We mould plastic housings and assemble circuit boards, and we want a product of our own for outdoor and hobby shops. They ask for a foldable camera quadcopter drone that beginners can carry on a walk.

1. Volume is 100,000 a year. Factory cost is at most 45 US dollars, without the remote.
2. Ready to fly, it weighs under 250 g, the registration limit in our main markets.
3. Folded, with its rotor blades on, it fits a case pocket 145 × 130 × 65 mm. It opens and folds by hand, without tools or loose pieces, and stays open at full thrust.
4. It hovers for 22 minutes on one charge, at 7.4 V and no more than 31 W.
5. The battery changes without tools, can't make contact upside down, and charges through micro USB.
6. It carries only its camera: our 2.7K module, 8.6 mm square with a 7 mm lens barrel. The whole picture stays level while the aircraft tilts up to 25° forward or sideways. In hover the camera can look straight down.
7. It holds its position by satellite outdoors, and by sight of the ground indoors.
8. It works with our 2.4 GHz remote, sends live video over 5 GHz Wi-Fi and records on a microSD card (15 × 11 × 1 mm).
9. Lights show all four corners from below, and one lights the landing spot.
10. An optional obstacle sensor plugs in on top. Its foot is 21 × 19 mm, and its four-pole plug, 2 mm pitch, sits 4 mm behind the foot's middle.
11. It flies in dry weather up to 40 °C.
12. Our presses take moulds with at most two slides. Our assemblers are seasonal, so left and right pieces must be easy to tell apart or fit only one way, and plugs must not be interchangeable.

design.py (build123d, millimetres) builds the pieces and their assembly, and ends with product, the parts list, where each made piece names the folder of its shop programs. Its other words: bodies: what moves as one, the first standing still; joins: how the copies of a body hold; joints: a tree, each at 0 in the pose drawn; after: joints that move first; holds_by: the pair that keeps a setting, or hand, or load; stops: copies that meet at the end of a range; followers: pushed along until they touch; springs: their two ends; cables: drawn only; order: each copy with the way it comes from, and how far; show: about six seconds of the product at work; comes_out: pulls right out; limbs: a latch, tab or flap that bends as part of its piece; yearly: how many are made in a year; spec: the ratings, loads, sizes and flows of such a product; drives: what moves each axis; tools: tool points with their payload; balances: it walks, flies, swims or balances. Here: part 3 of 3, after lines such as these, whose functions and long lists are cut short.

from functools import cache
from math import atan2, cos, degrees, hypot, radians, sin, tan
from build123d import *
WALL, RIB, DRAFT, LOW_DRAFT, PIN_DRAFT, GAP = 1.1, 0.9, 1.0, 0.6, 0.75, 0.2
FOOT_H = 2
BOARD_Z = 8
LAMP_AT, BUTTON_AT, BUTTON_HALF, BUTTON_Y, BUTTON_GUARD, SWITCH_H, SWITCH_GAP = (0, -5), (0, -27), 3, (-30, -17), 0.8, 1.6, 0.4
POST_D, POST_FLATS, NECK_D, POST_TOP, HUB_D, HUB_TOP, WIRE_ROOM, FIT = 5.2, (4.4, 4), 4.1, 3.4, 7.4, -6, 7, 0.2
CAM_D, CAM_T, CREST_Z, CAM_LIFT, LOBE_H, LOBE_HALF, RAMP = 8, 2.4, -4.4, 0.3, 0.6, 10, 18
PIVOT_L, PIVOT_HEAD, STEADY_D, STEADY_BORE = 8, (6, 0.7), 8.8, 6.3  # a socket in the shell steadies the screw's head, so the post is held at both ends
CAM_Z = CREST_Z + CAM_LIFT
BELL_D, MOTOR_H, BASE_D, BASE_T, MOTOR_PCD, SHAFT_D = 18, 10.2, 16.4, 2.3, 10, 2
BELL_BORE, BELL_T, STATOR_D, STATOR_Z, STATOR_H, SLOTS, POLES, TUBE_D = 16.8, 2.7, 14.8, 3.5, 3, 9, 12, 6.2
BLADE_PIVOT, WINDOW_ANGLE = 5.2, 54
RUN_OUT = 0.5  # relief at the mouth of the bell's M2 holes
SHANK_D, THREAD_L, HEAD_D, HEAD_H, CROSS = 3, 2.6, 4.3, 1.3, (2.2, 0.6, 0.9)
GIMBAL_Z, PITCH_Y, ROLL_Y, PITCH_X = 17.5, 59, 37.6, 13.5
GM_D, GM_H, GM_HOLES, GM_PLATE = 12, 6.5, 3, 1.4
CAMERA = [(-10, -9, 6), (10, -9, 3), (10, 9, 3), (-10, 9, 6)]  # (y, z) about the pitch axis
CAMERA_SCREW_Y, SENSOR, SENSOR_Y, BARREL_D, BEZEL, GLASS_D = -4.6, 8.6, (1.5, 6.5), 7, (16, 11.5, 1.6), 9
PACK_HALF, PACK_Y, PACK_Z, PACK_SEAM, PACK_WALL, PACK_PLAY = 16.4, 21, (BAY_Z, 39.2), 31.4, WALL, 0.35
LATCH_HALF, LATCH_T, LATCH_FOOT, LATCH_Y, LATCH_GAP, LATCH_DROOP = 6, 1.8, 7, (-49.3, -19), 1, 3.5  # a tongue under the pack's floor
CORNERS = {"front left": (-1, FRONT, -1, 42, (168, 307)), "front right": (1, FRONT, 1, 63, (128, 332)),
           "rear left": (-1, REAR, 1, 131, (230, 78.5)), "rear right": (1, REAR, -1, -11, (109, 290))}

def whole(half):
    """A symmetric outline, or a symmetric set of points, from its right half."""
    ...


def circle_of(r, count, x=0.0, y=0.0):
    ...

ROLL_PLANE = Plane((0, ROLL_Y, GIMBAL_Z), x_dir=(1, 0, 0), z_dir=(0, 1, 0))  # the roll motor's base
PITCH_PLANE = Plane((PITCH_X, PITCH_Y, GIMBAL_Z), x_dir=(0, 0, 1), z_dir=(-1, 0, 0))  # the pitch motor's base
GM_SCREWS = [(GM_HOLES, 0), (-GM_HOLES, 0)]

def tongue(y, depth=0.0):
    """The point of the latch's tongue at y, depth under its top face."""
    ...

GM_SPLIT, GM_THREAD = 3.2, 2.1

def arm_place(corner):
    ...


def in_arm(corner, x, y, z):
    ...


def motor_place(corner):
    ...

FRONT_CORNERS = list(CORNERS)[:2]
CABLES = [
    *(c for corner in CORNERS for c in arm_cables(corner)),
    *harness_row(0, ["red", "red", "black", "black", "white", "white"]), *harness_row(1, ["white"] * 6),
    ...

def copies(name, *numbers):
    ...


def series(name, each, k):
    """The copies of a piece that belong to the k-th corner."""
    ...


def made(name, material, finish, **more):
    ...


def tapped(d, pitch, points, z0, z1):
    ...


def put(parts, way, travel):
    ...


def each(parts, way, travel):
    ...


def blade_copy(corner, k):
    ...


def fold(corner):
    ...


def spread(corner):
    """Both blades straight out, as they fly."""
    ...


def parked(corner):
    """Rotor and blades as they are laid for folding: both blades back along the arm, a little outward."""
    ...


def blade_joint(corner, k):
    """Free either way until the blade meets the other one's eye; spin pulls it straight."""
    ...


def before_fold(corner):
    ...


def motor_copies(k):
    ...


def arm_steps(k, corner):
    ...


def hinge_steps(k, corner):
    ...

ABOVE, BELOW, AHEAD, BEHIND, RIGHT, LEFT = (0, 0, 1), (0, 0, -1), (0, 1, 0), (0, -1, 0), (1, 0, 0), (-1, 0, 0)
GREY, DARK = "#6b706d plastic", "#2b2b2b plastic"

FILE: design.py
MOTOR, GIMBAL_MOTOR = "brushless outrunner motor 1503, 2600 rpm/V, 7.4 V 3.5 A", "brushless gimbal motor 12 mm, 5 V 0.3 A, with angle sensor and driver"
NUMBERED = list(enumerate(CORNERS, 1))
ANTENNAS = dict(zip(FRONT_CORNERS, ("Video antenna-1", "Radio antenna-1")))
LATCH_LIFT, BUTTON_PRESS, PITCH_RANGE = -5, -2.5, [-90, 30]

product = {
    "name": "Folding GPS camera quadcopter",
    "yearly": 100000,
    "balances": True,
    "pieces": {
        **made("Middle frame", "ABS", GREY), **made("Top shell", "ABS", GREY), **made("Hatch", "ABS", GREY), **made("Belly", "ABS", GREY), **made("Bay floor", "ABS", GREY),
        **made("Pull tab", "PET", "#1f55b4 plastic", flexible=True),
        **{name: piece for corner in CORNERS for part in ("arm", "cover") for name, piece in made(f"{corner.capitalize()} {part}", "PC-ABS", GREY).items()},
        **made("Detent cam", "acetal (POM)", "white plastic"), **made("Detent spring", "spring steel", "steel"), **made("Lens", "PC", "clear"),
        **made("Blade A", "PA6-GF30", "#383836 plastic"), **made("Blade B", "PA6-GF30", "#383836 plastic"),
        **made("Blade screw", "cold-heading steel C10C", "nickel", threads=[{"male": True, "d": 2, "pitch": 0.4, "from": [0, 0, 0], "to": [0, 0, -THREAD_L]}]),
        **made("Gimbal base", "PA6-GF30", DARK), **made("Gimbal yoke", "PA6-GF30", DARK), **made("Damper", "silicone", "black rubber"),
        **made("Camera right shell", "ABS", GREY), **made("Camera left shell", "ABS", GREY), **made("Camera bezel", "ABS", "black plastic"),
        **made("Battery tray", "PC-ABS V0", GREY), **made("Battery lid", "PC-ABS V0", GREY), **made("Battery latch", "PC-ABS V0", GREY),
        **made("Main board", "FR4", "black"), **made("Motor board", "FR4", "black"), **made("Battery board", "FR4", "green"),
        "Motor base": {"bought": MOTOR, "material": "aluminium", "finish": "black paint", "grams": 1.2, "threads": tapped(1.6, 0.35, circle_of(MOTOR_PCD / 2, 3), 0, BASE_T)},
        "Motor stator": {"bought": MOTOR, "material": "steel", "finish": "blackened steel", "grams": 1.9},
        "Motor winding": {"bought": MOTOR, "material": "copper", "finish": "copper", "grams": 1.4},
        "Motor bearing": {"bought": MOTOR, "material": "steel", "finish": "steel", "grams": 0.2},
        "Motor bell": {"bought": MOTOR, "material": "aluminium", "finish": "chrome", "grams": 2.3, "threads": tapped(2, 0.4, whole([(BLADE_PIVOT, 0)]), MOTOR_H - RUN_OUT, MOTOR_H - BELL_T)},
        "Motor magnets": {"bought": MOTOR, "material": "steel", "finish": "nickel", "grams": 0.9},
        "Motor shaft": {"bought": MOTOR, "material": "steel", "finish": "steel", "grams": 0.25},
        "Gimbal stator": {"bought": GIMBAL_MOTOR, "material": "aluminium", "finish": "black paint", "grams": 1.8, "threads": tapped(1.6, 0.35, GM_SCREWS, 0, GM_THREAD)},
        "Gimbal rotor": {"bought": GIMBAL_MOTOR, "material": "aluminium", "finish": "aluminium", "grams": 1.4, "threads": tapped(1.6, 0.35, GM_SCREWS, GM_H, GM_H - GM_THREAD)},

        "Camera module": {"bought": "camera module 2.7K with M7 lens, inertial sensor and micro-coaxial lead, 0.4 W", "finish": "black plastic", "grams": 1.5},
        "Camera glass": {"bought": "cover glass 9 x 0.5", "material": "glass", "finish": "clear", "grams": 0.1},
        "Flow camera": {"bought": "optical-flow camera module 8 x 8, 0.1 W", "finish": "black plastic", "grams": 0.5},
        "Video module": {"bought": "5 GHz Wi-Fi video module with microSD slot, 5 V 1.5 W", "finish": "#a02020 plastic", "grams": 5},
        "Satellite module": {"bought": "GNSS receiver module with patch antenna 18 x 18, 5 V 0.2 W", "finish": "#d8b98a plastic", "grams": 6.5},
        "Compass": {"bought": "three-axis compass module QMC5883L 10 x 8, 3.3 V 0.1 mA", "finish": "green plastic", "grams": 0.2},
        "Sensor socket": {"bought": "4-pole board socket, 2 mm pitch, 6.35 high", "finish": "black plastic", "grams": 0.2},
        "Temperature sensor": {"bought": "thermistor 10 kohm, 1.6 x 0.8", "finish": "black plastic", "grams": 0.01},
        "Battery plug": {"bought": "4-blade battery plug with guide ears, 3 mm pitch, 15 A", "finish": "black plastic", "grams": 1.4},
        "Battery socket": {"bought": "4-way battery socket, 3 mm pitch, 15 A", "finish": "black plastic", "grams": 0.8},
        "Cell": {"bought": "lithium polymer pouch cell 903055, 3.7 V 1600 mAh 10C", "finish": "aluminium", "grams": 30},
        "Arm light": {"bought": "LED on a board 8 x 4, 3 V 20 mA", "finish": "white plastic", "grams": 0.1},
        "Video antenna": {"bought": "strip antenna 2.4 and 5 GHz with grey coaxial lead and U.FL plug", "finish": "black plastic", "grams": 0.08},
        "Radio antenna": {"bought": "strip antenna 2.4 and 5 GHz with blue coaxial lead and MHF4 plug", "finish": "black plastic", "grams": 0.08},
        "Wire sleeve": {"bought": "adhesive-lined heat-shrink sleeve 3.2 x 5", "finish": "black rubber", "grams": 0.02},
        "Barometer foam": {"bought": "open-cell foam pad 5 x 9, self-adhesive on one face", "material": "foam", "finish": "black rubber", "grams": 0.01},
        "Foot": {"bought": "FOOT 6x2"},
        "Pivot screw": {"bought": "wafer-head thread-forming screw 2 x 8, head 6", "material": "steel", "finish": "zinc steel", "grams": 0.3, "threads": [{"male": True, "d": 2, "pitch": -0.9, "from": [0, 0, 0], "to": [0, 0, -PIVOT_L]}]},
        "Motor screw": {"bought": "ISO7045 M1.6x4"}, "Gimbal screw": {"bought": "ISO7045 M1.6x3"},
        "Cover screw": {"bought": "TAPPING 1.4x4"}, "Camera screw": {"bought": "TAPPING 1.4x5"}, "Floor screw": {"bought": "TAPPING 1.7x4.5"},
        "Board screw": {"bought": "TAPPING 1.7x4.5"}, "Shell screw": {"bought": "TAPPING 1.7x5"}, "Belly screw": {"bought": "TAPPING 2x6"},
    },
    "bodies": {
        "frame": ["Middle frame-1"],
        **{f"{c} arm": [f"{c.capitalize()} arm-1", f"{c.capitalize()} cover-1", f"Lens-{k}", f"Arm light-{k}", f"Wire sleeve-{k}", *motor_copies(k)[0], *series("Motor screw", 3, k), *series("Cover screw", 3, k),
                        *([ANTENNAS[c]] if c in FRONT_CORNERS else [])] for k, c in NUMBERED},
        **{f"{c} cam": [f"Detent cam-{k}"] for k, c in NUMBERED},
        **{f"{c} rotor": [*motor_copies(k)[1], *series("Blade screw", 2, k)] for k, c in NUMBERED},
        **{f"{c} blade {k + 1}": [blade_copy(c, k)] for c in CORNERS for k in (0, 1)},
        "yoke": ["Gimbal yoke-1", "Gimbal rotor-1", "Gimbal stator-2", *copies("Gimbal screw", 3, 4, 5, 6)],
        "camera": ["Camera right shell-1", "Camera left shell-1", "Camera screw-1", "Camera module-1", "Camera bezel-1", "Camera glass-1", "Gimbal rotor-2", *copies("Gimbal screw", 7, 8)],
        "battery": ["Battery tray-1", "Battery lid-1", "Battery latch-1", "Cell-1", "Cell-2", "Battery board-1", "Battery socket-1"],
    },
    "joins": [
        ["Hatch-1", "Top shell-1", "snap"], ["Battery plug-1", "Motor board-1", "solder"], ["Sensor socket-1", "Motor board-1", "solder"], ["Temperature sensor-1", "Motor board-1", "solder"], ["Battery socket-1", "Battery board-1", "solder"],
        ["Pull tab-1", "Hatch-1", "glue"],
        ["Battery lid-1", "Battery tray-1", "weld"], ["Battery latch-1", "Battery tray-1", "weld"],  # ultrasonic; the ridges that melt into the seams are left out
        *([f"Damper-{k}", other, "snap"] for k in (1, 2, 3, 4) for other in ("Middle frame-1", "Gimbal base-1")),  # pulled through by their tails
        ["Flow camera-1", "Belly-1", "glue"], ["Lens-5", "Belly-1", "glue"],
        *([f"Lens-{k}", other, "glue"] for k, c in NUMBERED for other in (f"{c.capitalize()} cover-1", f"Arm light-{k}")), *([f"Wire sleeve-{k}", f"{c.capitalize()} arm-1", "glue"] for k, c in NUMBERED),
        ["Camera bezel-1", "Camera right shell-1", "glue"], ["Camera bezel-1", "Camera left shell-1", "glue"], ["Camera glass-1", "Camera bezel-1", "glue"], ["Camera module-1", "Camera left shell-1", "glue"],
        # Double-sided tape or a self-adhesive back
        ["Satellite module-1", "Middle frame-1", "glue"], ["Compass-1", "Middle frame-1", "glue"], ["Cell-1", "Battery tray-1", "glue"], ["Cell-2", "Cell-1", "glue"], ["Barometer foam-1", "Bay floor-1", "glue"],
        *([f"Foot-{k}", "Belly-1", "glue"] for k in (1, 2, 3, 4)), *([ANTENNAS[c], f"{c.capitalize()} cover-1", "glue"] for c in FRONT_CORNERS),
        # Removable thread locker on every screw that goes into a motor
        *([screw, f"Motor {part}-{k}", "glue"] for k, _ in NUMBERED for part, screws in (("bell", series("Blade screw", 2, k)), ("base", series("Motor screw", 3, k))) for screw in screws),
        *([screw, part, "glue"] for k, part in enumerate(("Gimbal stator-1", "Gimbal rotor-1", "Gimbal stator-2", "Gimbal rotor-2"), 1) for screw in series("Gimbal screw", 2, k)),
    ],
    "joints": [
        # Nothing locks a fold: "after" only lays the blades and the rear arm out of its way
        *({"name": f"{c} fold", "type": "hinge", "on": "frame", "moves": f"{c} arm", "at": arm_place(c).position, "axis": ABOVE, "range": sorted((0, fold(c))),
           "after": before_fold(c), "holds_by": [f"Detent cam-{k}", f"{c.capitalize()} arm-1"]} for k, c in NUMBERED),
        *({"name": f"{c} detent", "type": "slide", "on": "frame", "moves": f"{c} cam", "at": in_arm(c, 0, 0, CAM_Z).position, "axis": ABOVE, "range": [0, LOBE_H - CAM_LIFT]} for c in CORNERS),
        *({"name": f"{c} rotor", "type": "hinge", "on": f"{c} arm", "moves": f"{c} rotor", "at": motor_place(c).position, "axis": ABOVE} for c in CORNERS),
        *(blade_joint(c, k) for c in CORNERS for k in (0, 1)),
        {"name": "gimbal roll", "type": "hinge", "on": "frame", "moves": "yoke", "at": ROLL_PLANE.origin, "axis": AHEAD, "range": [-30, 30]},
        {"name": "gimbal pitch", "type": "hinge", "on": "yoke", "moves": "camera", "at": PITCH_PLANE.origin, "axis": RIGHT, "range": PITCH_RANGE},
        {"name": "battery", "type": "slide", "on": "frame", "moves": "battery", "at": [0, 0, PACK_SEAM], "axis": BEHIND, "range": [0, 70], "comes_out": True,
         "after": {"latch": LATCH_LIFT}, "holds_by": ["Battery latch-1", "Belly-1"]},
    ],
    # Both tongues bend along their length rather than at the root
    "limbs": [{"name": "latch", "of": "Battery latch-1", "box": [[-LATCH_HALF - 0.5, LATCH_Y[0] - 0.5, 0], [LATCH_HALF + 0.5, LATCH_Y[1] - 0.5, PACK_Z[0]]],
               "at": [0, *tongue(LATCH_Y[1] - 0.5, LATCH_T / 2)], "axis": RIGHT, "range": [LATCH_LIFT, 0]},
              {"name": "power button", "of": "Belly-1", "box": [[-BUTTON_HALF - 0.1, BUTTON_Y[0] - 0.1, 0], [BUTTON_HALF + 0.1, BUTTON_Y[1], BOARD_Z]],
               "at": [0, BUTTON_Y[1], FOOT_H + WALL / 2], "axis": RIGHT, "range": [BUTTON_PRESS, 0]}],
    "stops": [*({"joint": f"{c} fold", "at": at, "between": [f"{c.capitalize()} arm-1", "Middle frame-1"]} for c in CORNERS for at in (0, fold(c))),
              {"joint": "battery", "at": 0, "between": ["Battery tray-1", "Middle frame-1"]}],
    "followers": [{"joint": f"{c} detent", "between": [f"Detent cam-{k}", f"{c.capitalize()} arm-1"], "toward": -1} for k, c in NUMBERED],
    "springs": [{"copy": f"Detent spring-{k}", "from": [f"{c} cam", in_arm(c, 0, 0, CAM_Z + CAM_T).position], "to": ["frame", in_arm(c, 0, 0, POST_TOP).position]} for k, c in NUMBERED],
    "drives": [*({"joint": f"{c} rotor", "by": [f"Motor stator-{k}", f"Motor bell-{k}"], "rated": 0.008, "peak": 0.012, "speed": 62000} for k, c in NUMBERED),
               *({"joint": joint, "by": [f"Gimbal stator-{k}", f"Gimbal rotor-{k}"], "rated": 0.0015, "peak": 0.003, "speed": 300} for k, joint in enumerate(("gimbal roll", "gimbal pitch"), 1))],
    "tools": [{"on": "Camera glass-1", "at": [0, PITCH_Y + CAMERA[1][0] + BEZEL[2], GIMBAL_Z], "payload_kg": 0}],  # it carries only its camera
    "cables": CABLES,
    "order": [
        *(arm_steps(k, c) for k, c in NUMBERED),
        {"group": "camera", "steps": [
            {"put": ["Gimbal stator-2", "Gimbal rotor-2"]}, put("Camera right shell-1", LEFT, 10), put(copies("Gimbal screw", 7, 8), LEFT, 15),
            {"group": "sensor", "steps": [{"put": ["Camera left shell-1"]}, put("Camera module-1", RIGHT, 10)]}, put("@sensor", LEFT, 15),
            put("Camera screw-1", LEFT, 15), put("Camera bezel-1", AHEAD, 5), put("Camera glass-1", AHEAD, 5)]},
        {"group": "gimbal", "steps": [
            {"put": ["Gimbal stator-1", "Gimbal rotor-1"]}, put("Gimbal yoke-1", AHEAD, 10), put(copies("Gimbal screw", 3, 4), AHEAD, 25), put("@camera", AHEAD, 25), put(copies("Gimbal screw", 5, 6), RIGHT, 10),
            put("Gimbal base-1", BEHIND, 35), put(copies("Gimbal screw", 1, 2), BEHIND, 10), put(copies("Damper", 1, 2, 3, 4), ABOVE, 6)]},
        {"group": "belly", "steps": [
            {"put": ["Belly-1"]}, put(["Flow camera-1", "Lens-5"], ABOVE, 15), put(["Main board-1", "Video module-1"], ABOVE, 15),
            put(copies("Floor screw", *range(1, 7)), ABOVE, 15),
            put(copies("Foot", 1, 2, 3, 4), BELOW, 5), *(step for k, c in NUMBERED[2:] for step in hinge_steps(k, c))]},
        {"group": "floor", "steps": [{"put": ["Bay floor-1"]}, put("Barometer foam-1", BELOW, 10)]},
        {"group": "motor board", "steps": [{"put": ["Motor board-1"]}, put("Temperature sensor-1", ABOVE, 5), put("Battery plug-1", BELOW, 5), put("Sensor socket-1", ABOVE, 5)]},
        {"group": "battery", "steps": [
            {"put": ["Battery tray-1"]}, put("Battery latch-1", BELOW, 5), *each(["Cell-1", "Cell-2"], ABOVE, 20),
            {"group": "battery board", "steps": [{"put": ["Battery board-1"]}, put("Battery socket-1", AHEAD, 5)]}, put("@battery board", ABOVE, 20), put("Battery lid-1", ABOVE, 10)]},
        {"put": ["Middle frame-1"]}, *(step for k, c in NUMBERED[:2] for step in hinge_steps(k, c)),
        # The frame lies on its back. The belly waits beside it on the service loops with both boards bare, while gimbal, camera and antennas are plugged in
        # and its own leads (harness, satellite module, rear arms) are passed through the open compartment and the deck's windows.
        put("@gimbal", BELOW, 40), put("@floor", BELOW, 15), put("@belly", BELOW, 20), put(copies("Belly screw", 1, 2, 3, 4), BELOW, 12),
        # Upright again: the motor board goes over the harness and takes its plug, and the arms' wires are soldered from above.
        put("@motor board", ABOVE, 20), put(copies("Board screw", 1, 2, 3, 4), ABOVE, 10), put(["Satellite module-1", "Compass-1"], ABOVE, 10),
        put("Top shell-1", ABOVE, 15), put(copies("Shell screw", 1, 2, 3, 4), BELOW, 45),
        put("Hatch-1", ABOVE, 10), put("Pull tab-1", ABOVE, 5),
        *(put([blade_copy(c, k) for c in CORNERS], ABOVE, 8) for k in (0, 1)), put(copies("Blade screw", *range(1, 9)), ABOVE, 10), put("@battery", BEHIND, 72),
    ],
    "show": [
        {"move": {name: angle for c in CORNERS for name, angle in spread(c).items()}, "seconds": 0.5},
        {"move": {**{f"{c} rotor": 720 * CORNERS[c][2] for c in CORNERS}, "gimbal pitch": -90, "gimbal roll": 20}, "seconds": 1.5, "steady": True},
        {"move": {**{f"{c} rotor": 1440 * CORNERS[c][2] for c in CORNERS}, "gimbal pitch": 25, "gimbal roll": -20}, "seconds": 1.5, "steady": True},
        {"move": {**{name: angle + 1440 * CORNERS[c][2] * name.endswith("rotor") for c in CORNERS for name, angle in parked(c).items()}, "gimbal pitch": 0, "gimbal roll": 0}, "seconds": 0.7},
        {"move": {f"{c} fold": fold(c) for c in CORNERS if c not in FRONT_CORNERS}, "seconds": 1},
        {"move": {f"{c} fold": fold(c) for c in FRONT_CORNERS}, "seconds": 1},
    ],
    "spec": {"grams": 216, "volts": 7.4, "watts": 31, "run_hours": 0.37},
}
